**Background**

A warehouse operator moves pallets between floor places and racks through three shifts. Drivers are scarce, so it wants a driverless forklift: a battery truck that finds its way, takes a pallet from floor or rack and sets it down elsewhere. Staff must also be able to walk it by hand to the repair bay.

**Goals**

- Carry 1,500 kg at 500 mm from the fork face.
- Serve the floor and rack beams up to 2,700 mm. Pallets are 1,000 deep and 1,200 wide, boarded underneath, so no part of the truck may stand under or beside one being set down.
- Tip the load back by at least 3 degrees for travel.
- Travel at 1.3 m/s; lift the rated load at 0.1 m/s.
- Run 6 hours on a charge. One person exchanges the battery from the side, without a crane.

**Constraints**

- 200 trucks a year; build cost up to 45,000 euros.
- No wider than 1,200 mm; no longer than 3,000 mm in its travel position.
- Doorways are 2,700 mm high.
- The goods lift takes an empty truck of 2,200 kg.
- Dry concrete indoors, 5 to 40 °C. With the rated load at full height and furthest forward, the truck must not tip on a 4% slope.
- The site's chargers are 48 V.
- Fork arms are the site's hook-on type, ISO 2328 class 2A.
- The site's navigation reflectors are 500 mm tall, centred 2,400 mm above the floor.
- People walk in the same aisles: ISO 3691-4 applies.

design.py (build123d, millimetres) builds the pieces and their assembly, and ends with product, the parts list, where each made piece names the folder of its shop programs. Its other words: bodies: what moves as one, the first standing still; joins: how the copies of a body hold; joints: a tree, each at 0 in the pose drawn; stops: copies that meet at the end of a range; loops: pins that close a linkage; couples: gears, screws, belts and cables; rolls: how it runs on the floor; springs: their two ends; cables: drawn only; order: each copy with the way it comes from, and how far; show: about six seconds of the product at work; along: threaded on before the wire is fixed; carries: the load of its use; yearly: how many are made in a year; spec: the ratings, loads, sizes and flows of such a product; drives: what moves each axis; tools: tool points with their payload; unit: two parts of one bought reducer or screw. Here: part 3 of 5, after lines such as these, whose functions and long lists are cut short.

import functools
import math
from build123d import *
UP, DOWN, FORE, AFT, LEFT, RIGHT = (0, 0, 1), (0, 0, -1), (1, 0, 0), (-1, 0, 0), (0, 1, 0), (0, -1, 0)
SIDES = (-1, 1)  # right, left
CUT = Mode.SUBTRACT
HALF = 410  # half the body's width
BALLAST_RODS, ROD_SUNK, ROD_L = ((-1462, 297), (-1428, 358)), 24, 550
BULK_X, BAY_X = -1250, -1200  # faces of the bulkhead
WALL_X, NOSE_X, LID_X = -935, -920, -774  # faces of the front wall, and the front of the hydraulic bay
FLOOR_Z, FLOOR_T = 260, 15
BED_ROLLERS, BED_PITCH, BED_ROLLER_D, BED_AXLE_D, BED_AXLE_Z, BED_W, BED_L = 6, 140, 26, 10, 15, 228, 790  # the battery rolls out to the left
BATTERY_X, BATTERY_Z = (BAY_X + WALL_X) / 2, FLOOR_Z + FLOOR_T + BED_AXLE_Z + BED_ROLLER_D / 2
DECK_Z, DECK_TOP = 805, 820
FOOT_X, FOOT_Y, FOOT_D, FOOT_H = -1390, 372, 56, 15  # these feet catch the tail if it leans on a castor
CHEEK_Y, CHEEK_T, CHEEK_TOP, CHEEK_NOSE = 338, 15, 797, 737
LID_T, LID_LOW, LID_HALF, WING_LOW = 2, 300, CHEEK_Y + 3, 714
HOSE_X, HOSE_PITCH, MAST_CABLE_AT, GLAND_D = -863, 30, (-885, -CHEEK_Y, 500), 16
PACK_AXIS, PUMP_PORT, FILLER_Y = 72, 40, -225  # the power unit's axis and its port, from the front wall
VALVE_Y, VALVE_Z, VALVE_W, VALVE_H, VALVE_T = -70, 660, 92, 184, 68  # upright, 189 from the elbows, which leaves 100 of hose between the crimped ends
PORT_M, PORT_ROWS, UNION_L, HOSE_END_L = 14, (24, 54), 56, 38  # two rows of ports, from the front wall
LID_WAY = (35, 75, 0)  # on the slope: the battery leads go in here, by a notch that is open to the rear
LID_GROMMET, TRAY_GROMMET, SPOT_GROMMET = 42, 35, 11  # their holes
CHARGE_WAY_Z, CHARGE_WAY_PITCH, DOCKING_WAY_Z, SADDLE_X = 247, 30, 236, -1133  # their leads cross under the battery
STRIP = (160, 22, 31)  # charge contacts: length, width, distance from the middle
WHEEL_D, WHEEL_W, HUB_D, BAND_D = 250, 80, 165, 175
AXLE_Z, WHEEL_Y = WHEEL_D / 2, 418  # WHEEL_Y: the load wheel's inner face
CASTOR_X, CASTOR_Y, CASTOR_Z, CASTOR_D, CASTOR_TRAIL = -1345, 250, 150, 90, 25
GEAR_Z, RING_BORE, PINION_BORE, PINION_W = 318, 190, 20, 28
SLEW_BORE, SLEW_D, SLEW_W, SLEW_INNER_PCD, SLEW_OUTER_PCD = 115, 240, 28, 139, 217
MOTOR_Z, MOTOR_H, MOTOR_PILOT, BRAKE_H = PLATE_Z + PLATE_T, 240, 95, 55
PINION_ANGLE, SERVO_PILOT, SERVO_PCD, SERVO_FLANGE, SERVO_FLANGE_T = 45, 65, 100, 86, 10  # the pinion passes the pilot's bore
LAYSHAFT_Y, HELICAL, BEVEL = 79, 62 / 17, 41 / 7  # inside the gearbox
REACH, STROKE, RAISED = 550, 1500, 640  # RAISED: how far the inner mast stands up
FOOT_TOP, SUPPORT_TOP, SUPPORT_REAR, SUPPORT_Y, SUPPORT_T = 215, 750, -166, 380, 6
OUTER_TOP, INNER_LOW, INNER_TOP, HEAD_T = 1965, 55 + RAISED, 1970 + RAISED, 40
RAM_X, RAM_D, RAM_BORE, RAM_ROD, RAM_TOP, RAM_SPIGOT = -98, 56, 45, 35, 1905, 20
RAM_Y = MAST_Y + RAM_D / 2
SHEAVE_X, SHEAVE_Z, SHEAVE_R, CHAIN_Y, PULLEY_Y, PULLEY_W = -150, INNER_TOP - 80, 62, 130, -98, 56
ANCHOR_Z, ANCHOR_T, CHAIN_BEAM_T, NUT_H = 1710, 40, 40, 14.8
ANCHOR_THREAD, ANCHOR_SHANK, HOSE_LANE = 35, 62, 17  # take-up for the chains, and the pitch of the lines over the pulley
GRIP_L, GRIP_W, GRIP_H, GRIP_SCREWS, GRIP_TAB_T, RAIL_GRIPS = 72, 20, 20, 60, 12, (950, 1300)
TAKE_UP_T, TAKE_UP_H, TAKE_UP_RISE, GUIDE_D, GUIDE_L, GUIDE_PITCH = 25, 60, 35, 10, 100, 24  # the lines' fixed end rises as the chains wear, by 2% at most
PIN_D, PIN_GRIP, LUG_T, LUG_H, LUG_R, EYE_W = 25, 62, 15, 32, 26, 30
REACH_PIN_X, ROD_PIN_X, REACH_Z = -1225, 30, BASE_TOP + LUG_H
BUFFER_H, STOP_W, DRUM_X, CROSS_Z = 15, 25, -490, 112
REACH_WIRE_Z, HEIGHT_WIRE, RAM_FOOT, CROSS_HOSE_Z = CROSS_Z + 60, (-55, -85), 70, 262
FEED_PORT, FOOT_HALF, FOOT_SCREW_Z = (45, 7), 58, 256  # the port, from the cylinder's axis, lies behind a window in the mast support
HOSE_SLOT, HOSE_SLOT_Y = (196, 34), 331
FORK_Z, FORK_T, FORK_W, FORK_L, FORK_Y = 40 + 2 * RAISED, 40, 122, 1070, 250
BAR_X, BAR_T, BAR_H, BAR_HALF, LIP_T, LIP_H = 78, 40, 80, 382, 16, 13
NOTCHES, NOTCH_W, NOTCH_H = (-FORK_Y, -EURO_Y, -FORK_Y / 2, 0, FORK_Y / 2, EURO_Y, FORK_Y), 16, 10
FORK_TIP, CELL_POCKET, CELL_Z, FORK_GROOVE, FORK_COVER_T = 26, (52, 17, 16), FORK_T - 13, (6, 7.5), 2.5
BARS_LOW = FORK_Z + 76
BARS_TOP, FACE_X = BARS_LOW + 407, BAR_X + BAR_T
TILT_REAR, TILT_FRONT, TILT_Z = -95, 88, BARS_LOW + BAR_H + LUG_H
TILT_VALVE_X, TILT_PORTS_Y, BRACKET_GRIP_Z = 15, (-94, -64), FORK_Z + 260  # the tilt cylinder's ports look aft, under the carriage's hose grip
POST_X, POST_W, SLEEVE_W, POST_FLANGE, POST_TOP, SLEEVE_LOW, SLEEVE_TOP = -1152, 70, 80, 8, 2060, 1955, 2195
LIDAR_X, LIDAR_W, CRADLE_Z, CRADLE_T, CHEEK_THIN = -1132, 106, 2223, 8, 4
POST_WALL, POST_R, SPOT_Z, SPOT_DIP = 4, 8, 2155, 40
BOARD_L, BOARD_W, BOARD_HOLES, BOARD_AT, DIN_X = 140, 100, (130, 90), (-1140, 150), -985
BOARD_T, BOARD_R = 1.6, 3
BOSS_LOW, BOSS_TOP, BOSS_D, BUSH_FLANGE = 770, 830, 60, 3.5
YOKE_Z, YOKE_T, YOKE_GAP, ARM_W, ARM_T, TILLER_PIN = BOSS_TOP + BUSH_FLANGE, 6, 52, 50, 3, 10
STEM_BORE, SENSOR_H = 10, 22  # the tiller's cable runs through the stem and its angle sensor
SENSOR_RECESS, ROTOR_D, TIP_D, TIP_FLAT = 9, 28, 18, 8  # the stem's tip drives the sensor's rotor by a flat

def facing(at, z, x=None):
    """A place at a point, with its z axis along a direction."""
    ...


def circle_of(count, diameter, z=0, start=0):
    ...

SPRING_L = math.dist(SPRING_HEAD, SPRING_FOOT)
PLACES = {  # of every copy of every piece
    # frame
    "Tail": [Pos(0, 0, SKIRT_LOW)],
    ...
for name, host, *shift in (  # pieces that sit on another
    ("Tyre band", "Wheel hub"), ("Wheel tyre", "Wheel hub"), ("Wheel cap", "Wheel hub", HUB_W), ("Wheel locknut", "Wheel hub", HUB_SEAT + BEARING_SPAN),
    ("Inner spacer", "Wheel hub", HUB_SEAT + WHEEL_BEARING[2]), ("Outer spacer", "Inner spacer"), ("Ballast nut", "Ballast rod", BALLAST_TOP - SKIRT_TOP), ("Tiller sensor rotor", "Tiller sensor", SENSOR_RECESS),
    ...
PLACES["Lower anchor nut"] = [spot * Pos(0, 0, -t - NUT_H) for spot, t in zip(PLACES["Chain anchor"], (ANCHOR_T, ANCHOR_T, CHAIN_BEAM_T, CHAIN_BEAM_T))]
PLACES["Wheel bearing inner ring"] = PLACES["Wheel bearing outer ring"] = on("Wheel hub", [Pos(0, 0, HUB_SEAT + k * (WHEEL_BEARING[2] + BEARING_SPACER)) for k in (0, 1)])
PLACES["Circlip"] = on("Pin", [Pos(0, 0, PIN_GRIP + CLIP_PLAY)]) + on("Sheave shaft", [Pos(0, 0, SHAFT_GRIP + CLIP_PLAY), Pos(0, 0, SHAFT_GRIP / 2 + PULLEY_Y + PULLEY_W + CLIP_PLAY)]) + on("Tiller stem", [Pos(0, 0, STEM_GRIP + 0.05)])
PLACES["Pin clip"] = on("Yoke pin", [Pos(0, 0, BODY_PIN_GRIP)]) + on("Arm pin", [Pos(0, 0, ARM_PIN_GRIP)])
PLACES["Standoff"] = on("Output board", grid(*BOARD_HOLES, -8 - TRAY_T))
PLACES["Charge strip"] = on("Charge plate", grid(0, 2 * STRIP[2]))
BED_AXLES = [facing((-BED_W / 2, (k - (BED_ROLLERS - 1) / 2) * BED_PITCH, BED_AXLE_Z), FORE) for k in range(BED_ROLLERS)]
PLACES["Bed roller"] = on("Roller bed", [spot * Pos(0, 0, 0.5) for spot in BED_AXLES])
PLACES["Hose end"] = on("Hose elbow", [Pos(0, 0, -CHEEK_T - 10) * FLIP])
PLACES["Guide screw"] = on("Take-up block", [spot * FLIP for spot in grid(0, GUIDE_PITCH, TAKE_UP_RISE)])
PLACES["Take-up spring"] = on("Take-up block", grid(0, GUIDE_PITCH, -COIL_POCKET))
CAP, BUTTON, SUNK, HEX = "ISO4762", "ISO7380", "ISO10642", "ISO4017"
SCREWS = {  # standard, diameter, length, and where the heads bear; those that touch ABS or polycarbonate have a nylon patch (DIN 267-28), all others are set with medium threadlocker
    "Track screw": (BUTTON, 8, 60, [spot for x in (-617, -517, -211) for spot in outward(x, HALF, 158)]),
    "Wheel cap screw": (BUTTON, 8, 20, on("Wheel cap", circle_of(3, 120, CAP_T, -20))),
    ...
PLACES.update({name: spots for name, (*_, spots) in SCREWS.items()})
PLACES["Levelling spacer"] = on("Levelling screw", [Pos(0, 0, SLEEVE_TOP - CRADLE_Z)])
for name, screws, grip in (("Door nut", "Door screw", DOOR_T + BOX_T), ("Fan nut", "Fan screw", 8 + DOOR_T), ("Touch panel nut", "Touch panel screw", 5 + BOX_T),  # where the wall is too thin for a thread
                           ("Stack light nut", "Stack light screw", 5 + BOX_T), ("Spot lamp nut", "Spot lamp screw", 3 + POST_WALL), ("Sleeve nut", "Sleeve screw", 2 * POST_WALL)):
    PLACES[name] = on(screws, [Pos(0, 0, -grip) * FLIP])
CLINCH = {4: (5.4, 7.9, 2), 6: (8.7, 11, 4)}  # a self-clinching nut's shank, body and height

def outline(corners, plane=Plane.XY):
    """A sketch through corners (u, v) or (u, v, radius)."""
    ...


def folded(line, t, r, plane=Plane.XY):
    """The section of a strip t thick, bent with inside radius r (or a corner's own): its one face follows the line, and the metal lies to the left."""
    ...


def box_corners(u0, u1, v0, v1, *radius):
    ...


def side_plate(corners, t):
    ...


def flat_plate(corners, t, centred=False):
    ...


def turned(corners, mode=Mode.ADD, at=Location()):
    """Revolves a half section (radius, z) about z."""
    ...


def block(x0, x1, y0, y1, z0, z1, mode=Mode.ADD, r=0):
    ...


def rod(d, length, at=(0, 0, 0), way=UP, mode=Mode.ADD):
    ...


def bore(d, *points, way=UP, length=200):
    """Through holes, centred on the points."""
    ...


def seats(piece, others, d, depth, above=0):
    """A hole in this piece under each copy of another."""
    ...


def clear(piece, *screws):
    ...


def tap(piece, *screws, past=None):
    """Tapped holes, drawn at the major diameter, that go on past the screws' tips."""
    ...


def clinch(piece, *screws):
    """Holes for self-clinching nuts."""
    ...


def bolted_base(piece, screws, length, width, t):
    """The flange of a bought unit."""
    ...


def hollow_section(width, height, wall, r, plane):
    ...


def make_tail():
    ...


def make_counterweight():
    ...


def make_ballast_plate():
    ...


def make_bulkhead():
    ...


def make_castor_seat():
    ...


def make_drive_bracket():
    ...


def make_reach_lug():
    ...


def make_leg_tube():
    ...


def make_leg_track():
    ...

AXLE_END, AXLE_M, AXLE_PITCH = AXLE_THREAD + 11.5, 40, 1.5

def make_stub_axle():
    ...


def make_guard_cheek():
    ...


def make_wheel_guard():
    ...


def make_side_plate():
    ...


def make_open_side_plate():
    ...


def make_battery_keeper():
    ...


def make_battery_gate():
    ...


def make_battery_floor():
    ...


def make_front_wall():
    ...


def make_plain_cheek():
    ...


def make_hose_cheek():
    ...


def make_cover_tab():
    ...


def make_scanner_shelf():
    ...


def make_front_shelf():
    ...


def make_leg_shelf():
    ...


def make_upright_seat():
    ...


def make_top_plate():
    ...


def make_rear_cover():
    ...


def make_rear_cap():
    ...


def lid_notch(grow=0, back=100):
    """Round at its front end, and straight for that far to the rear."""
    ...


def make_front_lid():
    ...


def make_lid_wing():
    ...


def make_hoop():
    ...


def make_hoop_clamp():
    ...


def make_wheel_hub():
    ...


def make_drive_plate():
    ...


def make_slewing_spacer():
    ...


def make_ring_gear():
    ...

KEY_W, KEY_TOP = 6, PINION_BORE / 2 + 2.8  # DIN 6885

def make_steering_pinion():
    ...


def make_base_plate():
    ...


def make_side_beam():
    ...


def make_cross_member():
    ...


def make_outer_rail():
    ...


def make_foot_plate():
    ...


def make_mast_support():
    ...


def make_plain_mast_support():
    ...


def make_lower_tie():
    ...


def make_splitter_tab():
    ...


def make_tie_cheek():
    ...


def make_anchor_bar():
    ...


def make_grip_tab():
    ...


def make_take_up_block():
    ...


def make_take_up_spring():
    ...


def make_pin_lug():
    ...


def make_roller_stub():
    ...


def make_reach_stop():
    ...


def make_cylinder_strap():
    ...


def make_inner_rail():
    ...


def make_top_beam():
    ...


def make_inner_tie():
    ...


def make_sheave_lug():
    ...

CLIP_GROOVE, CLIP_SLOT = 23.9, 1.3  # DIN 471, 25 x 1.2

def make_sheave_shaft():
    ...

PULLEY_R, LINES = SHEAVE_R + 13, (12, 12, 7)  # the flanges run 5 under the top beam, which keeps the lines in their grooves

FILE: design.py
def make_post_sleeve():
    with BuildPart() as sleeve:
        extrude(hollow_section(SLEEVE_W, SLEEVE_W, POST_WALL, POST_R, Plane.XY), amount=SLEEVE_TOP - SLEEVE_LOW, dir=UP)
        clear("Post sleeve", "Sleeve screw")
        clinch("Post sleeve", "Spot lamp screw")
        seats("Post sleeve", "Spot lamp grommet", SPOT_GROMMET, 10)
    return sleeve.part


LIDAR_PLATE = box_corners(-84, 62, -64, 64, 12)


def make_post_head():
    with BuildPart() as head:
        flat_plate(LIDAR_PLATE, POST_FLANGE)
        bore(24, (POST_X - LIDAR_X, 0, 0))
        clear("Post head", "Levelling screw")
    return head.part


def make_lidar_plate():
    with BuildPart() as plate:
        flat_plate(LIDAR_PLATE, CRADLE_T)
        bore(24, (POST_X - LIDAR_X, 0, 0))
        tap("Lidar plate", "Levelling screw")
    return plate.part


def make_lidar_cheek():
    with BuildPart() as cheek:
        side_plate([(-54, 0), (20, 0), (20, 124, 5), (-54, 124, 5)], CHEEK_THIN)
        clear("Lidar cheek", "Lidar screw")
    return cheek.part


def make_output_board():
    with BuildPart() as board:
        flat_plate(box_corners(-BOARD_L / 2, BOARD_L / 2, -BOARD_W / 2, BOARD_W / 2, BOARD_R), BOARD_T)
        seats("Output board", "Board screw", 3.2, 5)
    return board.part


# ---------------------------------------------------------------- standard parts
KEY_AF = {3: 2.5, 4: 3, 5: 4, 6: 5, 8: 6, 10: 8}
CAP_HEAD, BUTTON_HEAD = {3: 5.5, 4: 7, 5: 8.5, 6: 10, 8: 13, 10: 16}, {4: 7.6, 5: 9.5, 6: 10.5, 8: 14, 10: 17.5}
HEXAGON = {8: (13, 5.3), 10: (16, 6.4), 12: (18, 7.5), 16: (24, 10)}


def hexagon(across, z0, z1, mode=Mode.ADD):
    extrude(Pos(0, 0, z0) * Face(Wire.make_polygon([spot.position for spot in circle_of(6, across / math.cos(math.pi / 6))])), amount=z1 - z0, dir=UP, mode=mode)


@functools.cache
def make_screw(standard, d, length):
    shank = [(0, -length), (d / 2 - 0.5, -length), (d / 2, 0.5 - length)]
    with BuildPart() as screw:
        if standard == HEX:
            turned([*shank, (d / 2, 0), (0, 0)])
            hexagon(HEXAGON[d][0], 0, HEXAGON[d][1])
        elif standard == CAP:
            turned([*shank, (d / 2, 0), (CAP_HEAD[d] / 2, 0), (CAP_HEAD[d] / 2, 0.9 * d), (CAP_HEAD[d] / 2 - 0.1 * d, d), (0, d)])
            hexagon(KEY_AF[d], 0.45 * d, d, CUT)
        elif standard == BUTTON:
            turned([*shank, (d / 2, 0), (BUTTON_HEAD[d] / 2, 0), (BUTTON_HEAD[d] / 2, 0.1 * d), (0.7 * d, 0.37 * d), (0.42 * d, 0.55 * d), (0, 0.55 * d)])
            hexagon(0.62 * d, 0.2 * d, d, CUT)
        else:
            turned([*shank, (d / 2, -0.62 * d), (1.12 * d, 0), (0, 0)])
            hexagon(0.62 * d, -0.45 * d, 0, CUT)
    return screw.part


def make_nut(d, across, height):
    with BuildPart() as nut:
        hexagon(across, 0, height)
        bore(d, (0, 0, 0))
    return nut.part


def make_clinch_nut(d):
    shank, body, height = CLINCH[d]
    with BuildPart() as nut:
        turned([(d / 2, -0.9), (shank / 2, -0.9), (shank / 2, 0), (body / 2, 0), (body / 2, height), (d / 2, height)])
    return nut.part


GLAND_H = 25


def make_cable_gland():
    with BuildPart() as gland:
        turned([(4.5, -8), (GLAND_D / 2, -8), (GLAND_D / 2, 0), (7.6, 0), (7.6, 5.5), (10.6, 5.5), (10.6, GLAND_H, 4), (4.5, GLAND_H)])
        hexagon(19, 0, 3.5)
        bore(9, (0, 0, 0))
    return gland.part


def make_cable_saddle():
    with BuildPart() as saddle:
        block(-23, 8, -8, 8, 0, 29, r=2)
        for d, z in ((10, CHARGE_WAY_Z), (5, DOCKING_WAY_Z)):
            bore(d, (0, 0, FLOOR_Z - z), way=LEFT)
        clear("Cable saddle", "Saddle screw")
    return saddle.part


def make_hose_grip():
    with BuildPart() as grip:  # two shells, which the screws draw onto the lines
        block(-GRIP_L / 2, GRIP_L / 2, -GRIP_W / 2, GRIP_W / 2, 0, GRIP_H, r=4)
        for k, d in zip((-1, 0, 1), LINES):
            bore(d, (k * HOSE_LANE, 0, GRIP_H / 2), way=LEFT)
        clear("Hose grip", "Hose grip screw")
    return grip.part


def make_guide_screw():
    with BuildPart() as screw:
        turned([(0, -13), (3.3, -13), (4, -12.3), (4, 0), (GUIDE_D / 2, 0), (GUIDE_D / 2, GUIDE_L), (8, GUIDE_L), (8, GUIDE_L + 7, 0.6), (0, GUIDE_L + 7)])
        hexagon(5, GUIDE_L + 3, GUIDE_L + 7, CUT)
    return screw.part


def make_stability_foot():
    with BuildPart() as foot:
        turned([(0, -FOOT_H), (FOOT_D / 2, -FOOT_H, 3), (FOOT_D / 2, -7, 1), (0, -7)])
        hexagon(24, -7, 0)
        turned([(0, 0), (8, 0), (8, 23), (7, 24), (0, 24)])
    return foot.part


def make_ring(inside, outside, height):
    with BuildPart() as ring:
        turned(box_corners(inside / 2, outside / 2, 0, height))
    return ring.part


def make_grommet(hole, t):
    """For a sheet t thick under z = 0."""
    r = hole / 2
    with BuildPart() as grommet:
        turned([(r - 3, -t - 2), (r - 0.5, -t - 2), (r + 0.8, -t), (r, -t), (r, 0), (r + 3, 0), (r + 3, 2, 1.5), (r - 3, 2)])
    return grommet.part


def make_lid_grommet():
    with BuildPart() as liner:  # grips the notch's edge
        for grow, z0, z1, mode in ((3, 0, 2, Mode.ADD), (0, -LID_T, 0, Mode.ADD), (3, -LID_T - 2, -LID_T, Mode.ADD), (-3, -LID_T - 2, 2, CUT)):
            extrude(Pos(0, 0, z0) * lid_notch(grow, LID_WAY[0] - 3), amount=z1 - z0, dir=UP, mode=mode)
    return liner.part


def make_slot_grommet():
    with BuildPart() as grommet:  # lines the hoses' slot
        for grow, z0, z1, mode in ((3, 0, 2, Mode.ADD), (0, -SUPPORT_T, 0, Mode.ADD), (0.8, -SUPPORT_T - 2, -SUPPORT_T, Mode.ADD), (-3, -SUPPORT_T - 2, 2, CUT)):
            with BuildSketch(Plane.XY.offset(z0)):
                SlotOverall(*[size + 2 * grow for size in HOSE_SLOT])
            extrude(amount=z1 - z0, mode=mode)
    return grommet.part

def make_roller_bed():
    with BuildPart() as bed:  # two side bars, two ties and the axles
        for s in SIDES:
            block(*sorted((s * BED_W / 2, s * (BED_W / 2 + 6))), -BED_L / 2, BED_L / 2, 0, BED_AXLE_Z + 9)
            block(-BED_W / 2, BED_W / 2, *sorted((s * BED_L / 2, s * (BED_L / 2 - 26))), 0, 6)
        with Locations(*BED_AXLES):
            Cylinder(BED_AXLE_D / 2, BED_W, align=(Align.CENTER, Align.CENTER, Align.MIN))
        clear("Roller bed", "Bed screw")
    return bed.part


def make_ballast_rod():
    with BuildPart() as stud:
        add(Pos(0, 0, -ROD_SUNK) * make_dowel(16, ROD_L))
    return stud.part


def make_circlip():
    r = CLIP_GROOVE / 2
    with BuildPart() as clip:
        with BuildSketch():
            with Locations((0, 0.6)):
                Circle(r + 2.4)
            with Locations((0, -r - 1.5)):
                RectangleRounded(12, 5.5, 1.5)
            Circle(r, mode=CUT)
            Rectangle(4, 40, align=(Align.CENTER, Align.MAX), mode=CUT)
        extrude(amount=1.2)
    return clip.part


def make_pin_clip():
    with BuildPart() as clip:
        turned(box_corners(4, 8, 0, 1))
        block(2, 9, -3.3, 3.3, 0, 1, CUT)
    return clip.part


def make_inner_ring(d, outside, width, split):
    """A bearing's inner ring; its balls or rollers are drawn as one ridge."""
    r, mid, ridge = split / 2 - 0.1, width / 2, width / 5
    with BuildPart() as ring:
        turned([(d / 2, 1), (d / 2 + 1, 0), (r, 0), (r, mid - ridge), (r + ridge, mid), (r, mid + ridge), (r, width), (d / 2 + 1, width), (d / 2, width - 1)])
    return ring.part


def race(split, width):
    r, mid, ridge = split / 2, width / 2, width / 5
    return [(r, width), (r, mid + ridge), (r + ridge, mid), (r, mid - ridge), (r, 0)]


def make_outer_ring(d, outside, width, split):
    with BuildPart() as ring:
        turned([(outside / 2 - 1, 0), (outside / 2, 1), (outside / 2, width - 1), (outside / 2 - 1, width), *race(split, width)])
    return ring.part


def make_slewing_inner_ring():
    with BuildPart() as ring:
        add(make_inner_ring(SLEW_BORE, SLEW_D, SLEW_W, 178))
        tap("Slewing inner ring", "Slewing inner screw", past=10)
    return ring.part


def make_slewing_outer_ring():
    with BuildPart() as ring:
        add(make_outer_ring(SLEW_BORE, SLEW_D, SLEW_W, 178))
        clear("Slewing outer ring", "Slewing outer screw")
        seats("Slewing outer ring", "Slewing outer screw", 14, 0, 10)
    return ring.part


def make_sheave():
    r = SHEAVE_R - 8
    with BuildPart() as sheave:
        turned([(r + 14, 0), (r + 14, 4), (r, 4), (r, EYE_W - 4), (r + 14, EYE_W - 4), (r + 14, EYE_W), *race(56, EYE_W)])
    return sheave.part


def make_wheel_tyre():
    with BuildPart() as tyre:
        turned([(BAND_D / 2, 0), (WHEEL_D / 2, 0, 10), (WHEEL_D / 2, WHEEL_W, 10), (BAND_D / 2, WHEEL_W)])
    return tyre.part


def make_wheel_locknut():
    with BuildPart() as nut:  # its face of 50 covers the 6308's abutment of 49
        turned([(AXLE_M / 2, 0), (25, 0), (29, 2.3), (29, 9), (AXLE_M / 2, 9)])
        with PolarLocations(29, 4):
            Box(5, 6, 20, mode=CUT)
    return nut.part


def make_tiller_bush():
    with BuildPart() as bush:
        turned([(12.5, -16.5), (16, -16.5), (16, 0), (19.5, 0), (19.5, BUSH_FLANGE), (12.5, BUSH_FLANGE)])
    return bush.part


def make_dowel(d, length):
    with BuildPart() as dowel:
        turned([(0, 0), (d / 2 - 1, 0), (d / 2, 1), (d / 2, length - 1), (d / 2 - 1, length), (0, length)])
    return dowel.part


def make_buffer_stud():
    with BuildPart() as stud:
        turned([(0, -12), (3, -12), (3, 0), (10, 0), (10, 2), (0, 2)])
    return stud.part


def make_buffer():
    with BuildPart() as buffer:
        turned([(0, 2), (10, 2), (10, BUFFER_H, 2), (0, BUFFER_H)])
    return buffer.part


CHAIN_END = ANCHOR_THREAD + 17


def make_chain_anchor():
    with BuildPart() as anchor:
        rod(16, ANCHOR_SHANK + ANCHOR_THREAD, (0, 0, -ANCHOR_SHANK))
        block(-11, 11, -11, 11, ANCHOR_THREAD, ANCHOR_THREAD + 45, r=3)
        block(-12, 12, -8.5, 8.5, CHAIN_END, ANCHOR_THREAD + 45, CUT)  # the chain's last link is pinned here
    return anchor.part


# ---------------------------------------------------------------- bought drive units
CASTOR_AXLE = (-CASTOR_TRAIL, 0, CASTOR_D / 2 - CASTOR_Z)


def make_castor_plate():
    with BuildPart() as plate:
        block(-55, 55, -55, 55, -8, 0, r=8)
        turned([(0, -8), (20, -8), (20, -22), (27, -22), (27, -28), (0, -28)])
        clear("Castor plate", "Castor screw")
    return plate.part


def make_castor_fork():
    with BuildPart() as fork:
        turned([(20.05, -8.05), (38, -8.05), (38, -40), (24, -56), (0, -56), (0, -28.05), (27.05, -28.05), (27.05, -21.95), (20.05, -21.95)])  # swivel race over the spring can
        side_plate([(-24, -50), (22, -50), (-8, CASTOR_AXLE[2] - 16, 8), (-42, CASTOR_AXLE[2] - 16, 10), (-42, -85, 10)], 20)
        bore(20.1, CASTOR_AXLE, way=LEFT)
    return fork.part


def make_castor_wheels():
    with BuildPart() as wheels:
        r = CASTOR_D / 2
        turned([(0, -36), (r, -36, 4), (r, -10.3, 4), (10, -10.3), (10, 10.3), (r, 10.3, 4), (r, 36, 4), (0, 36)], at=facing(CASTOR_AXLE, LEFT))
    return wheels.part


WHEEL_AXIS, HEAD_Z, MESH_Z = facing((0, 0, AXLE_Z), LEFT, FORE), 258, 268


def make_gearbox_case():
    with BuildPart() as case:
        turned([(0, HEAD_Z), (90, HEAD_Z), (SLEW_D / 2, GEAR_Z - 22), (SLEW_D / 2, GEAR_Z), (RING_BORE / 2 - 0.03, GEAR_Z), (RING_BORE / 2 - 0.03, GEAR_Z + 5), (0, GEAR_Z + 5)])
        rod(138, 38, (0, LAYSHAFT_Y, HEAD_Z))
        turned([(0, 46), (85, 46, 5), (85, 105, 10), (45, 122, 5), (0, 122)], at=WHEEL_AXIS)
        block(-50, 50, 46, 116, AXLE_Z + 40, HEAD_Z + 2, r=14)
        for d, length, at, way in ((128, 22, (0, LAYSHAFT_Y, MESH_Z - 1), UP), (26.1, 104, (0, LAYSHAFT_Y, 170), UP), (34.1, 60, (0, 0, MESH_Z - 0.05), UP),  # helical pair and layshaft
                                   (154, 14.1, (0, 51.95, AXLE_Z), LEFT), (45.1, 70, (0, 45, AXLE_Z), LEFT)):  # crown wheel and wheel shaft
            rod(d, length, at, way, CUT)
        tap("Gearbox case", "Slewing outer screw")
    return case.part


def keyway(bore_d, z0, z1, mode):
    """A keyway in a hub, or the key (h9) on a shaft."""
    half = KEY_W / 2 - (0 if mode == CUT else 0.015)
    block(0, bore_d / 2 + 2.8, -half, half, z0, z1, mode)


def make_gearbox_input():
    with BuildPart() as pinion:  # 17 teeth, drawn at the pitch circle
        rod(34, 54, (0, 0, MESH_Z))
        rod(20, 40, (0, 0, MESH_Z + 14), mode=CUT)
        keyway(20, MESH_Z + 14, MESH_Z + 54, CUT)
    return pinion.part


def make_gearbox_layshaft():
    with BuildPart() as shaft:  # helical wheel of 62 teeth, bevel pinion of 7
        rod(123.5, 20, (0, LAYSHAFT_Y, MESH_Z))
        rod(26, MESH_Z - 170.05, (0, LAYSHAFT_Y, 170.05))
    return shaft.part


def make_gearbox_output():
    with BuildPart() as shaft:  # wheel flange, and crown wheel of 41 teeth
        turned([(0, 18), (30, 18), (30, 30), (60, 30), (60, 44), (22.5, 44), (22.5, 52), (75, 52), (75, 65.8), (22.5, 65.8), (22.5, 114), (0, 114)], at=WHEEL_AXIS)
        tap("Gearbox output", "Wheel bolt", past=3)
    return shaft.part


def make_drive_wheel():
    with BuildPart() as wheel:
        turned([(30.03, -30), (85, -30), (85, -40), (WHEEL_D / 2, -40, 8), (WHEEL_D / 2, 40, 8), (85, 40), (80, -18), (30.03, -18)])
        clear("Drive wheel", "Wheel bolt")
    return wheel.part


MOTOR_STUDS = [(x, -106, 170) for x in (-22, 0, 22)]


def make_traction_stator():
    with BuildPart() as motor:
        turned([(12.55, -4), (MOTOR_PILOT / 2 - 0.02, -4), (MOTOR_PILOT / 2 - 0.02, 0), (100, 0), (100, 14), (82, 14), (82, 200), (85, 200), (85, MOTOR_H, 4), (12.55, MOTOR_H),
                (12.55, 205.1), (50.5, 205.1), (50.5, 29.9), (12.55, 29.9)])
        with Locations((0, 0, 216)), PolarLocations(85, 20):
            Box(10, 10, 22, mode=CUT)  # cooling slots of the end shield
        block(-35, 35, -94, -70, 152, 188)
        for stud in MOTOR_STUDS:
            rod(8, 14, stud, LEFT)
        clear("Traction stator", "Motor screw")
        tap("Traction stator", "Brake screw")
    return motor.part


def make_traction_rotor():
    low, top = MESH_Z + 14 - MOTOR_Z, MOTOR_H + BRAKE_H + 18
    with BuildPart() as rotor:
        turned([(0, low), (10, low), (10, -70), (12.5, -70), (12.5, 30), (50, 30), (50, 205), (12.5, 205), (12.5, MOTOR_H), (10, MOTOR_H), (10, top), (0, top)])
        keyway(19.6, low + 3, low + 33, Mode.ADD)
        keyway(19.6, MOTOR_H + 1, MOTOR_H + 21, Mode.ADD)
    return rotor.part


def make_brake_body():
    with BuildPart() as brake:  # coil body and armature plate on a friction flange
        turned([(15, 0), (74, 0), (74, BRAKE_H, 2), (15, BRAKE_H), (15, 26), (22, 26), (22, 18), (58, 18), (58, 8), (22, 8), (22, 4), (15, 4)])
        clear("Brake body", "Brake screw")
        tap("Brake body", "Encoder screw")
    return brake.part


def make_brake_disc():
    with BuildPart() as disc:
        turned([(10, 5), (21, 5), (21, 8.1), (57, 8.1), (57, 17.9), (21, 17.9), (21, 25), (10, 25)])
        keyway(20, 0, 26, CUT)
    return disc.part


def make_motor_encoder():
    with BuildPart() as encoder:
        bolted_base("Motor encoder", "Encoder screw", 88, 20, 3)
        rod(58, 26)
        rod(20.2, 20, mode=CUT)
    return encoder.part


SERVO_H, SERVO_REACH = 260, MOTOR_Z - GEAR_Z + 1


def make_steering_gearmotor():
    pilot, flange = SERVO_PILOT / 2 - 0.02, SERVO_FLANGE / 2
    with BuildPart() as motor:  # screwed down from above, it lifts out with its pinion
        block(-flange, flange, -flange, flange, 0, SERVO_FLANGE_T, r=10)
        turned([(0, -4), (pilot, -4), (pilot, 0), (40, 0), (40, 95), (38, 100), (0, 100)])
        turned([(0, -4), (12.55, -4), (12.55, 19.9), (20.1, 19.9), (20.1, 40.1), (0, 40.1)], CUT)
        block(-40, 40, -40, 40, 100, 225)
        rod(64, SERVO_H - 225, (0, 0, 225))  # absolute encoder
        block(-15, 15, 40, 54, 190, 220)  # plug
        seats("Steering gearmotor", "Gearmotor screw", 16, 0, SERVO_H)  # its corners are hollowed for the key
        clear("Steering gearmotor", "Gearmotor screw")
    return motor.part


def make_steering_shaft():
    r = PINION_BORE / 2 - 0.02
    with BuildPart() as shaft:
        turned([(0, 0.5), (r - 0.5, 0.5), (r, 1), (r, PINION_W), (12.5, PINION_W), (12.5, SERVO_REACH + 20), (20, SERVO_REACH + 20), (20, SERVO_REACH + 40), (0, SERVO_REACH + 40)])
        keyway(PINION_BORE - 0.4, 3, PINION_W - 3, Mode.ADD)
        tap("Steering shaft", "Pinion screw")
    return shaft.part


# ---------------------------------------------------------------- cylinders
REACH_RAM = dict(bore_d=50, rod_d=30, tube=60, stroke=REACH + 10, closed=ROD_PIN_X - REACH_PIN_X - REACH - 5, piston=30)
TILT_RAM = dict(bore_d=70, rod_d=40, tube=82, stroke=32, closed=TILT_FRONT - TILT_REAR - 11, piston=28)
NECK, RAM_BASE, RAM_PISTON = 28, 14, 50
ALONG_X = Rot(0, 90, 0)


def eye(way):
    with Locations(Rot(90, 0, 0)):
        Cylinder(24, EYE_W)
    with Locations((way * NECK / 2, 0, 0)):
        Box(NECK + 2, EYE_W - 6, 24)
    bore(PIN_D + 0.05, (0, 0, 0), way=LEFT)


def ram_ports(stroke, piston, **_):
    return NECK + RAM_BASE + 12, NECK + RAM_BASE + piston + stroke - 4


def barrel_blank(bore_d, rod_d, tube, stroke, closed, piston):
    floor, front = NECK + RAM_BASE, closed - NECK - 2
    eye(1)
    turned([(0, NECK), (tube / 2, NECK, 2), (tube / 2, front, 2), (rod_d / 2 + 0.05, front), (rod_d / 2 + 0.05, floor + piston + stroke), (bore_d / 2, floor + piston + stroke), (bore_d / 2, floor), (0, floor)], at=ALONG_X)


def make_reach_barrel():
    with BuildPart() as barrel:
        barrel_blank(**REACH_RAM)
        for x in ram_ports(**REACH_RAM):  # G 3/8
            rod(22, 14, (x, REACH_RAM["bore_d"] / 2 + 1, 0), LEFT)
    return barrel.part


def make_tilt_barrel():
    face, rear, r = TILT_VALVE_X - TILT_REAR, ram_ports(**TILT_RAM)[0], TILT_RAM["bore_d"] / 2
    with BuildPart() as barrel:
        barrel_blank(**TILT_RAM)
        block(face, face + 32, TILT_PORTS_Y[0] - 16, -r - 1, -20, 20, r=2)  # load-holding valve
        block(rear - 6, face, -r - 11, -r - 1, -6, 6)  # its gallery to the piston's side
        seats("Tilt barrel", "Port union", PORT_M, 15)
    return barrel.part


def make_piston_rod(bore_d, rod_d, closed, piston, **_):
    tail = NECK + RAM_BASE - closed
    with BuildPart() as ram:
        eye(-1)
        turned([(0, tail), (bore_d / 2 - 0.05, tail), (bore_d / 2 - 0.05, tail + piston), (rod_d / 2, tail + piston), (rod_d / 2, -NECK), (0, -NECK)], at=ALONG_X)
    return ram.part


RAM_FLOOR = 40


def make_lift_barrel():
    r, top, gland = RAM_D / 2, RAM_TOP - FOOT_TOP, RAM_FLOOR + RAM_PISTON + STROKE
    with BuildPart() as barrel:
        block(-FOOT_HALF, FOOT_HALF, 3 - r, r - 4, 0, RAM_FOOT, r=6)  # holds the hose-burst valve, and at each end a port on top and one in its face
        block(-14, 14, 0, SUPPORT_Y - SUPPORT_T - RAM_Y - 0.3, 0, RAM_FOOT, r=3)  # for the screw that keeps it seated
        for s in SIDES:
            rod(22, 6, (s * FEED_PORT[0], FEED_PORT[1], RAM_FOOT))
        rod(RAM_BORE + 2, RAM_FOOT, (0, 0, RAM_FLOOR), mode=CUT)
        turned([(0, -19), (RAM_SPIGOT / 2 - 0.1, -19), (RAM_SPIGOT / 2 - 0.1, 0), (r, 0), (r, top, 3), (RAM_ROD / 2 + 0.05, top), (RAM_ROD / 2 + 0.05, gland), (RAM_BORE / 2, gland), (RAM_BORE / 2, RAM_FLOOR), (0, RAM_FLOOR)])
        tap("Lift barrel", "Cylinder foot screw")
    return barrel.part


def make_lift_rod():
    tail = FOOT_TOP + RAM_FLOOR + RAISED - INNER_TOP
    with BuildPart() as ram:
        turned([(0, tail), (RAM_BORE / 2 - 0.05, tail), (RAM_BORE / 2 - 0.05, tail + RAM_PISTON), (RAM_ROD / 2, tail + RAM_PISTON), (RAM_ROD / 2, 0), (0, 0)])
        tap("Lift rod", "Rod bolt")
    return ram.part


SPRING_TUBE, SPRING_EYE = 150, ARM_W - 2 * ARM_T - 0.6


def spring_eye():
    with Locations(Rot(0, 90, 0)):
        Cylinder(9, SPRING_EYE)
    bore(TILLER_PIN + 0.1, (0, 0, 0), way=FORE)


def make_gas_spring_tube():
    with BuildPart() as tube:
        turned([(0, -6), (5, -6), (5, -16), (9, -16), (9, -SPRING_TUBE), (4.05, -SPRING_TUBE), (4.05, 12 - SPRING_TUBE), (7.5, 12 - SPRING_TUBE), (7.5, -22), (0, -22)])
        spring_eye()
    return tube.part


def make_gas_spring_rod():
    top = SPRING_L - SPRING_TUBE + 24
    with BuildPart() as stem:
        turned([(0, 6), (4, 6), (4, top - 8), (7.45, top - 8), (7.45, top), (0, top)])
        spring_eye()
    return stem.part


# ---------------------------------------------------------------- forks
HOOK_TOP = BARS_TOP - FORK_Z + 42


def fork_groove(top):
    x, z = (FORK_T - FORK_GROOVE[0]) / 2, CELL_Z - FORK_GROOVE[0] / 2
    return folded([(x, top), (x, z), (FORK_T + FORK_L - CELL_POCKET[0], z)], FORK_GROOVE[0], 13, Plane.XZ)


def make_fork():
    top, low = BARS_TOP - FORK_Z, BARS_LOW - FORK_Z
    with BuildPart() as fork:  # the tip is tapered from below
        side_plate([(0, 0, 30), (FORK_L * 0.55, 0), (FORK_T + FORK_L, FORK_T - FORK_TIP, 3), (FORK_T + FORK_L, FORK_T, 3), (FORK_T, FORK_T, 18), (FORK_T, HOOK_TOP, 20), (-38, HOOK_TOP, 10),
                    (-38, top - LIP_H + 1), (-LIP_T - 0.5, top - LIP_H + 1), (-LIP_T - 0.5, top), (0, top),
                    (0, low - 1), (-LIP_T - 0.5, low - 1), (-LIP_T - 0.5, low + LIP_H - 1), (-38, low + LIP_H - 1), (-38, low - 36, 10), (0, low - 36)], FORK_W)
        rod(12.2, 60, (-LIP_T / 2, 0, top), mode=CUT)
        length, depth, height = CELL_POCKET
        for s in SIDES:  # in both flanks, so that one fork serves either side
            block(FORK_T + FORK_L - length, FORK_T + FORK_L, *sorted((s * FORK_W / 2, s * (FORK_W / 2 - depth))), CELL_Z - height / 2, CELL_Z + height / 2, CUT)
            extrude(Pos(0, s * FORK_W / 2, 0) * fork_groove(215), amount=FORK_GROOVE[1], both=True, mode=CUT)
        tap("Fork", "Photocell screw")
    return fork.part


def make_fork_cable_cover():
    with BuildPart() as cover:
        extrude(fork_groove(140), amount=FORK_COVER_T / 2, both=True)
    return cover.part


def make_fork_latch():
    with BuildPart() as latch:
        tip = BARS_TOP - FORK_Z - NOTCH_H + 1
        turned([(0, tip), (6, tip), (6, HOOK_TOP), (11, HOOK_TOP), (11, HOOK_TOP + 14, 4), (0, HOOK_TOP + 14)], at=Pos(-LIP_T / 2, 0, 0))
    return latch.part


# ---------------------------------------------------------------- bought electrics and hydraulics
def make_tiller_head():
    plug = ARM_W / 2 - ARM_T
    with BuildPart() as head:  # a pod between two hand loops
        block(-plug, plug, -plug, plug, -56, 0)
        add(Solid.make_loft([outline(box_corners(-x, x, -y, y, r), Plane.XY.offset(z)).wire() for z, x, y, r in ((0, 27, 27, 8), (50, 34, 44, 14), (130, 42, 56, 20), (205, 42, 56, 20), (238, 30, 46, 18))]))
        for s in SIDES:
            path = Wire.make_polygon([(0, s * 20, 45), (0, s * 172, 100), (0, s * 172, 200), (0, s * 30, 200)], close=False)
            path = path.fillet_2d(42, path.vertices().sort_by(Axis.Y, reverse=s > 0)[:2])
            add(Solid.sweep(Face(Wire.make_circle(15, Plane(path @ 0, z_dir=path % 0))), path))
            rod(50, 26, (0, s * 50, 200), (0, s, 0))  # butterfly throttle
        block(-40, 40, -60, 60, 232, 260, CUT)
        tap("Tiller head", "Tiller head screw")
    return head.part


def make_belly_button():
    with BuildPart() as button:
        side_plate([(-28, 232), (28, 232), (24, 254, 14), (-24, 254, 14)], 84)
    return button.part


def make_tiller_sensor():
    with BuildPart() as sensor:
        turned([(21, 0), (BOSS_D / 2, 0), (BOSS_D / 2, SENSOR_H), *[(r, z + SENSOR_RECESS) for r, z in race(ROTOR_D, SENSOR_H - SENSOR_RECESS)], (21, SENSOR_RECESS)])
        clear("Tiller sensor", "Tiller sensor screw")
    return sensor.part


def make_tiller_sensor_rotor():
    with BuildPart() as rotor:  # carries the magnet ring; its bore has a flat
        add(make_inner_ring(TIP_D, BOSS_D, SENSOR_H - SENSOR_RECESS, ROTOR_D))
        block(-5, 5, TIP_FLAT + 0.03, TIP_D / 2 + 1, 0, SENSOR_H - SENSOR_RECESS)
    return rotor.part


def make_stop_button_body():
    with BuildPart() as body:
        turned([(0, -13), (11, -13), (11, 0), (14.75, 0), (14.75, 11, 1.2), (9.15, 11), (9.15, 4), (0, 4)])
    return body.part


def make_stop_button_head():
    with BuildPart() as head:
        turned([(0, 10), (9, 10), (9, 20), (20, 20, 1.5), (20, 39, 9), (0, 39)])
    return head.part


def make_stop_button_contacts():
    with BuildPart() as contacts:
        block(-14.75, 14.75, -14.75, 14.75, -19, -13, r=2)
        block(-10, 10, -19, 19, -47, -19)
    return contacts.part


def panel_switch():
    turned([(0, -45), (9, -45), (9, -16), (11, -16), (11, 0), (15, 0), (15, 9, 2), (0, 9)])


def make_key_switch():
    with BuildPart() as switch:
        panel_switch()
        block(-1.2, 1.2, -11, 11, 9, 36)
    return switch.part


def make_reset_button():
    with BuildPart() as button:
        panel_switch()
        rod(21, 3, (0, 0, 9))
    return button.part


def make_filter_fan():
    with BuildPart() as fan:
        block(-58, 58, -58, 58, 0, 8, r=5)
        block(-16, 16, 50, 76, 0, 6, r=3)  # the grille's catch
        block(-45.5, 45.5, -45.5, 45.5, -50, 0)
        with Locations((0, 0, 8)), GridLocations(0, 14, 1, 6):
            Box(86, 8, 12, mode=CUT)  # louvres
        rod(84, 20, (0, 0, -50), mode=CUT)
        rod(36, 20, (0, 0, -50))
        clear("Filter fan", "Fan screw")
    return fan.part


def make_touch_panel():
    with BuildPart() as panel:
        bolted_base("Touch panel", "Touch panel screw", 220, 166, 5)
        block(-95.5, 95.5, -68.5, 68.5, -34, 0)
        block(-78, 78, -45, 45, 4, 5, CUT)
    return panel.part


LIDAR_H = 124


def make_lidar():
    with BuildPart() as lidar:
        block(-LIDAR_W / 2, LIDAR_W / 2, -LIDAR_W / 2, LIDAR_W / 2, 0, 85, r=12)
        turned([(0, 85), (LIDAR_W / 2 - 1, 85), (LIDAR_W / 2 - 1, LIDAR_H - 12), (44, LIDAR_H), (0, LIDAR_H)])
        tap("Lidar", "Lidar screw")
    return lidar.part


def make_lidar_window():
    with BuildPart() as window:
        turned([(0, LIDAR_H), (38, LIDAR_H), (43, LIDAR_H + 56), (0, LIDAR_H + 56)])
    return window.part


def make_lidar_shield():
    z = LIDAR_H + 56
    with BuildPart() as shield:
        turned([(0, z), (46, z), (48, z + 8), (82, z + 8), (82, z + 13, 2), (0, z + 16)])
    return shield.part


SPOT_ARM = 100
SPOT_AIM = Pos(0, 0, SPOT_ARM) * Rot(SPOT_DIP, 0, 0)


def make_spot_lamp_stirrup():
    with BuildPart() as stirrup:
        extrude(folded([(-53, SPOT_ARM + 14), (-53, 0), (53, 0), (53, SPOT_ARM + 14)], 3, 3, Plane.XZ), amount=15, both=True)
        clear("Spot lamp stirrup", "Spot lamp screw")
    return stirrup.part


def make_spot_lamp():
    with BuildPart() as lamp:
        turned([(0, -36), (34, -36, 8), (48, 0, 20), (48, 56), (42, 56), (42, 52), (0, 52)], at=SPOT_AIM)
        rod(18, 100, (-50, 0, SPOT_ARM), FORE)
    return lamp.part


def make_spot_lamp_lens():
    with BuildPart() as lens:
        turned([(0, 52), (42, 52), (42, 60), (25, 67, 60), (0, 68)], at=SPOT_AIM)
    return lens.part


def make_stack_light():
    with BuildPart() as foot:
        turned([(0, 0), (49, 0), (49, 5), (35, 5), (35, 48), (0, 48)])
        clear("Stack light", "Stack light screw")
    return foot.part


def make_stack_light_green():
    with BuildPart() as tier:
        rod(70, 92, (0, 0, 48))
    return tier.part


def make_stack_light_top():
    joints = [corner for z in (232, 324, 416) for corner in ((35, z - 2), (33.5, z), (35, z + 2))]
    with BuildPart() as tiers:
        turned([(0, 140), (35, 140), *joints, (35, 470, 10), (0, 470)])
    return tiers.part


def make_aerial():
    with BuildPart() as aerial:
        turned([(0, -14), (6, -14), (6, 0), (28, 0), (25, 46, 12), (0, 46)])
    return aerial.part


def make_computer():
    with BuildPart() as computer:
        bolted_base("Computer", "Computer screw", 170, 260, 2)
        block(-85, 85, -115, 115, 0, 70, r=4)
        with Locations((0, 0, 70)), GridLocations(12, 0, 13, 1):
            Box(6, 240, 24, mode=CUT)  # fins
    return computer.part


DIN_SECTION = [(-17.5, 6.5), (-13.5, 6.5), (-13.5, 0), (13.5, 0), (13.5, 6.5), (17.5, 6.5), (17.5, 7.5), (12.5, 7.5), (12.5, 1), (-12.5, 1), (-12.5, 7.5), (-17.5, 7.5)]


def make_din_rail():
    with BuildPart() as rail:  # EN 60715, 35 x 7.5
        side_plate(DIN_SECTION, 240)
        clear("DIN rail", "DIN rail screw")
    return rail.part


def make_din_module(width, depth, height):
    x = depth / 2
    clip = [(15.5, 4), (15.5, 6.5), (17.5, 6.5), (17.5, 7.5)]
    half = [(x, 4), (x, height * 0.6), (x - 14, height * 0.6), (x - 14, height, 3)]
    with BuildPart() as module:
        side_plate([*clip[::-1], *half, *[(-u, *rest) for u, *rest in half[::-1]], *[(-u, v) for u, v in clip]], width)
    return module.part


BATTERY_HALF, BATTERY_L, BATTERY_LID = HALF - BUFFER_H + 1, WALL_X - BAY_X - 6, 8  # it squeezes the keepers' buffers by 1
BATTERY_TOP = DECK_Z - 2
BATTERY_H = BATTERY_TOP - BATTERY_LID - BATTERY_Z


def make_battery():
    with BuildPart() as battery:
        block(-BATTERY_L / 2, BATTERY_L / 2, -BATTERY_HALF, BATTERY_HALF, 0, BATTERY_H + BATTERY_LID, r=8)
        chamfer(battery.edges().group_by(Axis.Z)[-1], 3)
        block(-BATTERY_L, BATTERY_L, -HALF, HALF, BATTERY_H - 1, BATTERY_H, CUT)  # the seam under its lid
        block(2 - BATTERY_L / 2, BATTERY_L / 2 - 2, 2 - BATTERY_HALF, BATTERY_HALF - 2, BATTERY_H - 1, BATTERY_H, r=6)
        for s in SIDES:
            rod(46, 2, (-20, s * BATTERY_HALF, BATTERY_H - 26), (0, s, 0))  # lifting eye, with its rim
            rod(34, 32, (-20, s * (BATTERY_HALF + 2), BATTERY_H - 26), (0, -s, 0), CUT)
        rod(22, 2, (60, -BATTERY_HALF, BATTERY_H - 22), RIGHT)  # charge display button
    return battery.part


PLUG_HALF, PLUG_NOSE = 85, 40


def make_battery_socket():
    with BuildPart() as socket:  # the truck's half takes both screws
        block(-7, 7, 8, 78, 0, 10)
        block(-8, 58, 0, PLUG_HALF, 10, 43, r=4)
        block(2, 48, -PLUG_NOSE, 0, 16, 37)
        block(10, 38, 0, 50, 39, 43, CUT)
        clear("Battery socket", "Plug screw")
    return socket.part


def make_battery_plug():
    with BuildPart() as plug:  # the battery's half pulls off to the right by its handle
        block(-8, 62, -PLUG_HALF, 0, 10, 43, r=4)
        extrude(outline([(-2, 43), (36, 43), (30, 95, 8), (10, 95, 8)], Plane.XZ.offset(PLUG_HALF)), amount=12, dir=LEFT)
        block(1.9, 48.1, -PLUG_NOSE - 1, 0, 15.9, 37.1, CUT)
        block(10, 38, -50, 0, 39, 43, CUT)
    return plug.part


def make_charge_plate():
    with BuildPart() as plate:
        bolted_base("Charge plate", "Charge plate screw", 204, 104, 8)
        for s in SIDES:
            block(-STRIP[0] / 2, STRIP[0] / 2, s * STRIP[2] - STRIP[1] / 2, s * STRIP[2] + STRIP[1] / 2, 4, 8, CUT)
    return plate.part


def make_charge_strip():
    with BuildPart() as strip:
        block(-STRIP[0] / 2, STRIP[0] / 2, -STRIP[1] / 2, STRIP[1] / 2, 4, 10)
        chamfer(strip.edges().group_by(Axis.Z)[-1], 1.5)
    return strip.part


def make_docking_sensor():
    with BuildPart() as sensor:
        block(0, 42, -13, 15, 8, 16, r=5)
    return sensor.part


def studs(count, y, z):
    return [(26 * (k - (count - 1) / 2), y, z) for k in range(count)]


def make_controller(piece, height):
    """Five power studs along the lower edge: B+, B-, U, V, W; the signal plug above them."""
    with BuildPart() as controller:
        bolted_base(piece, "Controller screw", 150, height, 8)
        block(-72, 72, 20 - height / 2, height / 2 - 20, 8, 56, r=8)
        for stud in studs(5, 36 - height / 2, 56):
            rod(14, 12, stud)
        block(-25, 25, height / 2 - 48, height / 2 - 28, 56, 70, r=3)
    return controller.part


def make_converter():
    with BuildPart() as converter:
        bolted_base("Converter", "Panel screw", 156, 90, 4)
        block(-60, 60, -45, 45, 4, 52, r=4)
        with Locations((0, 0, 52)), GridLocations(12, 0, 9, 1):
            Box(6, 90, 16, mode=CUT)
    return converter.part


def make_contactor(piece):
    with BuildPart() as contactor:
        bolted_base(piece, "Panel screw", 106, 50, 4)
        rod(52, 60, (0, -45, 28), LEFT)
        block(-32, 32, 5, 45, 0, 58, r=5)
        for s in SIDES:
            rod(12, 14, (s * 18, 25, 58))
    return contactor.part


def make_fuse_holder(piece):
    with BuildPart() as holder:
        bolted_base(piece, "Panel screw", 136, 40, 4)
        block(-48, 48, -18, 18, 4, 26, r=4)
        block(-38, 38, -10, 10, 26, 30)
        for s in SIDES:
            rod(10, 14, (s * 30, 0, 30))
    return holder.part


def make_branch_fuse(piece):
    with BuildPart() as holder:
        bolted_base(piece, "Panel screw", 76, 24, 4)
        block(-25, 25, -12, 12, 4, 20, r=3)
        for s in SIDES:
            rod(8, 10, (s * 15, 0, 20))
    return holder.part


def make_precharge_resistor():
    with BuildPart() as resistor:
        bolted_base("Precharge resistor", "Panel screw", 76, 30, 4)
        block(-25, 25, -10, 10, 4, 20, r=2)
        for s in SIDES:
            rod(6, 10, (s * 18, 0, 20))
    return resistor.part


NODE_HALF, NODE_PITCH = 55, 18


def make_safety_node():
    with BuildPart() as node:  # four sockets at each end and two on its face
        block(-NODE_HALF, NODE_HALF, -40, 58, 0, 4, r=4)
        block(-NODE_HALF, NODE_HALF, -40, 40, 4, 36, r=4)
        clear("Safety node", "Node screw")
        for s in SIDES:
            rod(14, 10, (0, s * 20, 36))
            for k in range(4):
                rod(14, 10, (s * NODE_HALF, (k - 1.5) * NODE_PITCH, 20), (s, 0, 0))
    return node.part


def make_pressure_sensor():
    with BuildPart() as sensor:
        rod(14, 12, way=DOWN)
        hexagon(19, 0, 8)
        rod(20, 44, (0, 0, 8))
    return sensor.part


def make_scanner():
    with BuildPart() as scanner:
        block(-40, 40, -40, 40, 0, 26, r=10)
        turned([(0, 26), (38, 26), (29, 50), (31, 50), (31, 60, 3), (0, 60)])
        tap("Scanner", "Scanner screw")
    return scanner.part


def make_bumper_switch():
    with BuildPart() as switch:
        bolted_base("Bumper switch", "Bumper switch screw", 24, 110, 4)
        block(-20, 20, -40, 40, 4, 40, r=5)
        rod(8, 16, (0, -22, 40))  # sprung shaft, for the cord
    return switch.part


def make_reach_encoder():
    with BuildPart() as encoder:
        bolted_base("Reach encoder", "Reach encoder screw", 50, 176, 5)
        turned([(0, 0), (66, 0), (66, 100), (72, 100), (72, 116, 5), (0, 116)])
        rod(14, 20, (-60, 0, 40), AFT)  # the wire leaves here
    return encoder.part


HEIGHT_DRUM = 80


def make_height_encoder():
    with BuildPart() as encoder:
        bolted_base("Height encoder", "Height encoder screw", 24, 90, 5)
        block(-40, 40, -30, 30, 0, HEIGHT_DRUM, r=8)
    return encoder.part


def make_fork_photocell():
    with BuildPart() as cell:
        block(-18, 18, -7, 7, 0, 12, r=2)
        clear("Fork photocell", "Photocell screw")
    return cell.part


def make_pallet_sensor():
    with BuildPart() as sensor:  # hangs under the lower hook bar, and looks along the blades, 20 above them, at the pallet's middle block and boards
        bolted_base("Pallet sensor", "Pallet sensor screw", 22, 74, 4)
        block(-11, 11, -22, 22, 0, 44, r=4)
        block(10, 11, -14, 14, 21, 37, CUT)  # window
    return sensor.part


def make_tilt_sensor():
    with BuildPart() as sensor:
        bolted_base("Tilt sensor", "Tilt sensor screw", 24, 74, 4)
        block(-15, 15, -22, 22, 0, 26, r=4)
    return sensor.part


SPLITTER_SOCKETS = [(x, 0, 26) for x in (-34, -17, 0, 17, 34)]


def make_splitter():
    with BuildPart() as splitter:
        bolted_base("Splitter", "Splitter screw", 110, 30, 4)
        block(-42, 42, -15, 15, 0, 26, r=3)
        for spot in SPLITTER_SOCKETS:
            rod(14, 10, spot)
    return splitter.part


def make_pump_block():
    with BuildPart() as pump:  # gear pump, relief valve and filter on one manifold
        block(-25, 25, -102, 102, 0, 12)
        block(-25, 25, -68, 68, 0, 138)
        clear("Pump block", "Pump screw", "Pump tie screw")
        seats("Pump block", "Port union", PORT_M, 15)
    return pump.part


def make_pump_motor():
    with BuildPart() as motor:
        turned([(0, 25), (64, 25), (64, 50), (60, 50), (60, 215), (64, 215), (64, 250, 8), (0, 250)], at=Pos(0, 0, PACK_AXIS) * ALONG_X)
        block(25, 35, -66, 66, PACK_AXIS - 66, PACK_AXIS + 66)
        block(130, 200, 52, 72, PACK_AXIS - 18, PACK_AXIS + 18)
        clear("Pump motor", "Pump tie screw")
        for k in (-1, 0, 1):
            rod(8, 12, (165 + 22 * k, 72, PACK_AXIS), LEFT)
    return motor.part


def make_oil_tank():
    with BuildPart() as tank:
        extrude(outline(box_corners(-155, 120, 8, 136, 18), Plane.YZ.offset(-273)), amount=232, dir=FORE)
        block(-41, -25, -64, 64, PACK_AXIS - 64, PACK_AXIS + 64)
        tap("Oil tank", "Pump tie screw")
        extrude(outline(box_corners(-152, 117, 11, 133, 15), Plane.YZ.offset(-270)), amount=226, dir=FORE, mode=CUT)
        rod(44, 26, (FILLER_Y - 5, 118, 102), LEFT)  # filler and breather
    return tank.part


VALVE_FITTINGS = ("Port union", "Port elbow", "Pressure sensor")


def make_valve_block():
    with BuildPart() as valves:  # lower, lift, reach and tilt sections, from below; its ports are 30 or more apart
        block(-VALVE_W / 2, VALVE_W / 2, -VALVE_H / 2, VALVE_H / 2, 0, VALVE_T)
        with Locations((0, 0, VALVE_T)), GridLocations(0, 42, 1, 4):
            Cylinder(18, 46, align=(Align.CENTER, Align.CENTER, Align.MIN))
        clear("Valve block", "Valve screw")
        for fitting in VALVE_FITTINGS:
            seats("Valve block", fitting, PORT_M, 15)
    return valves.part


def make_port_union():
    with BuildPart() as union:  # stud, swivel nut and crimped sleeve
        turned([(0, -12), (PORT_M / 2, -12), (PORT_M / 2, 0), (9, 0), (9, UNION_L), (0, UNION_L)])
        hexagon(19, 0, 8)
        hexagon(22, UNION_L - HOSE_END_L, UNION_L - HOSE_END_L + 14)
    return union.part


def make_hose_end():
    with BuildPart() as end:
        hexagon(22, 0, 14)
        rod(18, HOSE_END_L)
        rod(16, 9, mode=CUT)
    return end.part


ELBOW_OUT, ELBOW_DROP = 20, 56

def elbow_blank(stud, length):
    rod(stud, length, way=DOWN)
    hexagon(22, 0, 7)
    rod(17, ELBOW_OUT + 2, (0, 0, 7))
    turned([(0, 0), (7, 0), (7, 18), (11, 18), (11, 32), (9, 32), (9, ELBOW_DROP), (0, ELBOW_DROP)], at=facing((0, 0, ELBOW_OUT), RIGHT))


def make_hose_elbow():
    with BuildPart() as elbow:
        elbow_blank(16, CHEEK_T + 18)
    return elbow.part


def make_port_elbow():
    with BuildPart() as elbow:
        elbow_blank(PORT_M, 12)
    return elbow.part


def make_hose_clamp():
    with BuildPart() as clamp:
        block(-57, 57, -14, 14, 0, 38, r=3)
        for k, d in zip((-1, 0, 1), (14, 12, 12)):
            bore(d, (k * HOSE_PITCH, 0, ELBOW_OUT), way=LEFT)
        clear("Hose clamp", "Hose clamp screw")
    return clamp.part


def placed(name, piece):
    return [spot * piece for spot in PLACES[name]]


def screws(name):
    return placed(name, make_screw(*SCREWS[name][:3]))


if __name__ == "__main__":
    assembly = Compound(children=[
        *placed("Tail", make_tail()),  # Tail
        *placed("Bulkhead", make_bulkhead()),  # Bulkhead
        *placed("Castor seat", make_castor_seat()),  # Castor seat
        *placed("Drive bracket", make_drive_bracket()),  # Drive bracket
        *placed("Reach lug", make_reach_lug()),  # Reach lug
        *placed("Leg tube", make_leg_tube()),  # Leg tube
        *placed("Leg track", make_leg_track()),  # Leg track
        *placed("Stub axle", make_stub_axle()),  # Stub axle
        *placed("Guard cheek", make_guard_cheek()),  # Guard cheek
        *placed("Wheel guard", make_wheel_guard()),  # Wheel guard
        *placed("Side plate", make_side_plate()),  # Side plate
        *placed("Open side plate", make_open_side_plate()),  # Open side plate
        *placed("Battery floor", make_battery_floor()),  # Battery floor
        *placed("Front wall", make_front_wall()),  # Front wall
        *placed("Hose cheek", make_hose_cheek()),  # Hose cheek
        *placed("Plain cheek", make_plain_cheek()),  # Plain cheek
        *placed("Cover tab", make_cover_tab()),  # Cover tab
        *placed("Scanner shelf", make_scanner_shelf()),  # Scanner shelf
        *placed("Front shelf", make_front_shelf()),  # Front shelf
        *placed("Leg shelf", make_leg_shelf()),  # Leg shelf
        *placed("Upright seat", make_upright_seat()),  # Upright seat
        *placed("Stability foot", make_stability_foot()),  # Stability foot
        *placed("Counterweight", make_counterweight()),  # Counterweight
        *placed("Ballast plate", make_ballast_plate()),  # Ballast plate
        *placed("Ballast rod", make_ballast_rod()),  # Ballast rod
        *placed("Ballast nut", make_nut(16, 24, NUT_H)),  # Ballast nut
        *placed("Battery keeper", make_battery_keeper()),  # Battery keeper
        *placed("Battery gate", make_battery_gate()),  # Battery gate
        *placed("Roller bed", make_roller_bed()),  # Roller bed
        *placed("Bed roller", make_ring(BED_AXLE_D + 0.1, BED_ROLLER_D, BED_W - 1)),  # Bed roller
        *placed("Top plate", make_top_plate()),  # Top plate
        *placed("Rear cover", make_rear_cover()),  # Rear cover
        *placed("Rear cap", make_rear_cap()),  # Rear cap
        *placed("Front lid", make_front_lid()),  # Front lid
        *placed("Lid wing", make_lid_wing()),  # Lid wing
        *placed("Hoop", make_hoop()),  # Hoop
        *placed("Hoop clamp", make_hoop_clamp()),  # Hoop clamp
        *placed("Wheel hub", make_wheel_hub()),  # Wheel hub
        *placed("Castor plate", make_castor_plate()),  # Castor plate
        *placed("Drive plate", make_drive_plate()),  # Drive plate
        *placed("Slewing spacer", make_slewing_spacer()),  # Slewing spacer
        *placed("Slewing inner ring", make_slewing_inner_ring()),  # Slewing inner ring
        *placed("Ring gear", make_ring_gear()),  # Ring gear
        *placed("Gearbox case", make_gearbox_case()),  # Gearbox case
        *placed("Drive wheel", make_drive_wheel()),  # Drive wheel
        *placed("Traction stator", make_traction_stator()),  # Traction stator
        *placed("Brake body", make_brake_body()),  # Brake body
        *placed("Motor encoder", make_motor_encoder()),  # Motor encoder
        *placed("Steering gearmotor", make_steering_gearmotor()),  # Steering gearmotor
        *placed("Steering pinion", make_steering_pinion()),  # Steering pinion
        *placed("Base plate", make_base_plate()),  # Base plate
        *placed("Side beam", make_side_beam()),  # Side beam
        *placed("Cross member", make_cross_member()),  # Cross member
        *placed("Outer rail", make_outer_rail()),  # Outer rail
        *placed("Foot plate", make_foot_plate()),  # Foot plate
        *placed("Mast support", make_mast_support()),  # Mast support
        *placed("Plain mast support", make_plain_mast_support()),  # Plain mast support
        *placed("Lower tie", make_lower_tie()),  # Lower tie
        *placed("Splitter tab", make_splitter_tab()),  # Splitter tab
        *placed("Tie cheek", make_tie_cheek()),  # Tie cheek
        *placed("Anchor bar", make_anchor_bar()),  # Anchor bar
        *placed("Pin lug", make_pin_lug()),  # Pin lug
        *placed("Hose grip", make_hose_grip()),  # Hose grip
        *placed("Grip tab", make_grip_tab()),  # Grip tab
        *placed("Take-up block", make_take_up_block()),  # Take-up block
        *placed("Take-up spring", make_take_up_spring()),  # Take-up spring
        *placed("Guide screw", make_guide_screw()),  # Guide screw
        *placed("Roller stub", make_roller_stub()),  # Roller stub
        *placed("Buffer stud", make_buffer_stud()),  # Buffer stud
        *placed("Reach stop", make_reach_stop()),  # Reach stop
        *placed("Reach barrel", make_reach_barrel()),  # Reach barrel
        *placed("Reach rod", make_piston_rod(**REACH_RAM)),  # Reach rod
        *placed("Reach encoder", make_reach_encoder()),  # Reach encoder
        *placed("Lift barrel", make_lift_barrel()),  # Lift barrel
        *placed("Lift rod", make_lift_rod()),  # Lift rod
        *placed("Cylinder strap", make_cylinder_strap()),  # Cylinder strap
        *placed("Height encoder", make_height_encoder()),  # Height encoder
        *placed("Chain anchor", make_chain_anchor()),  # Chain anchor
        *placed("Inner rail", make_inner_rail()),  # Inner rail
        *placed("Top beam", make_top_beam()),  # Top beam
        *placed("Inner tie", make_inner_tie()),  # Inner tie
        *placed("Sheave lug", make_sheave_lug()),  # Sheave lug
        *placed("Sheave shaft", make_sheave_shaft()),  # Sheave shaft
        *placed("Sheave bearing", make_inner_ring(PIN_D, 0, EYE_W, 56)),  # Sheave bearing
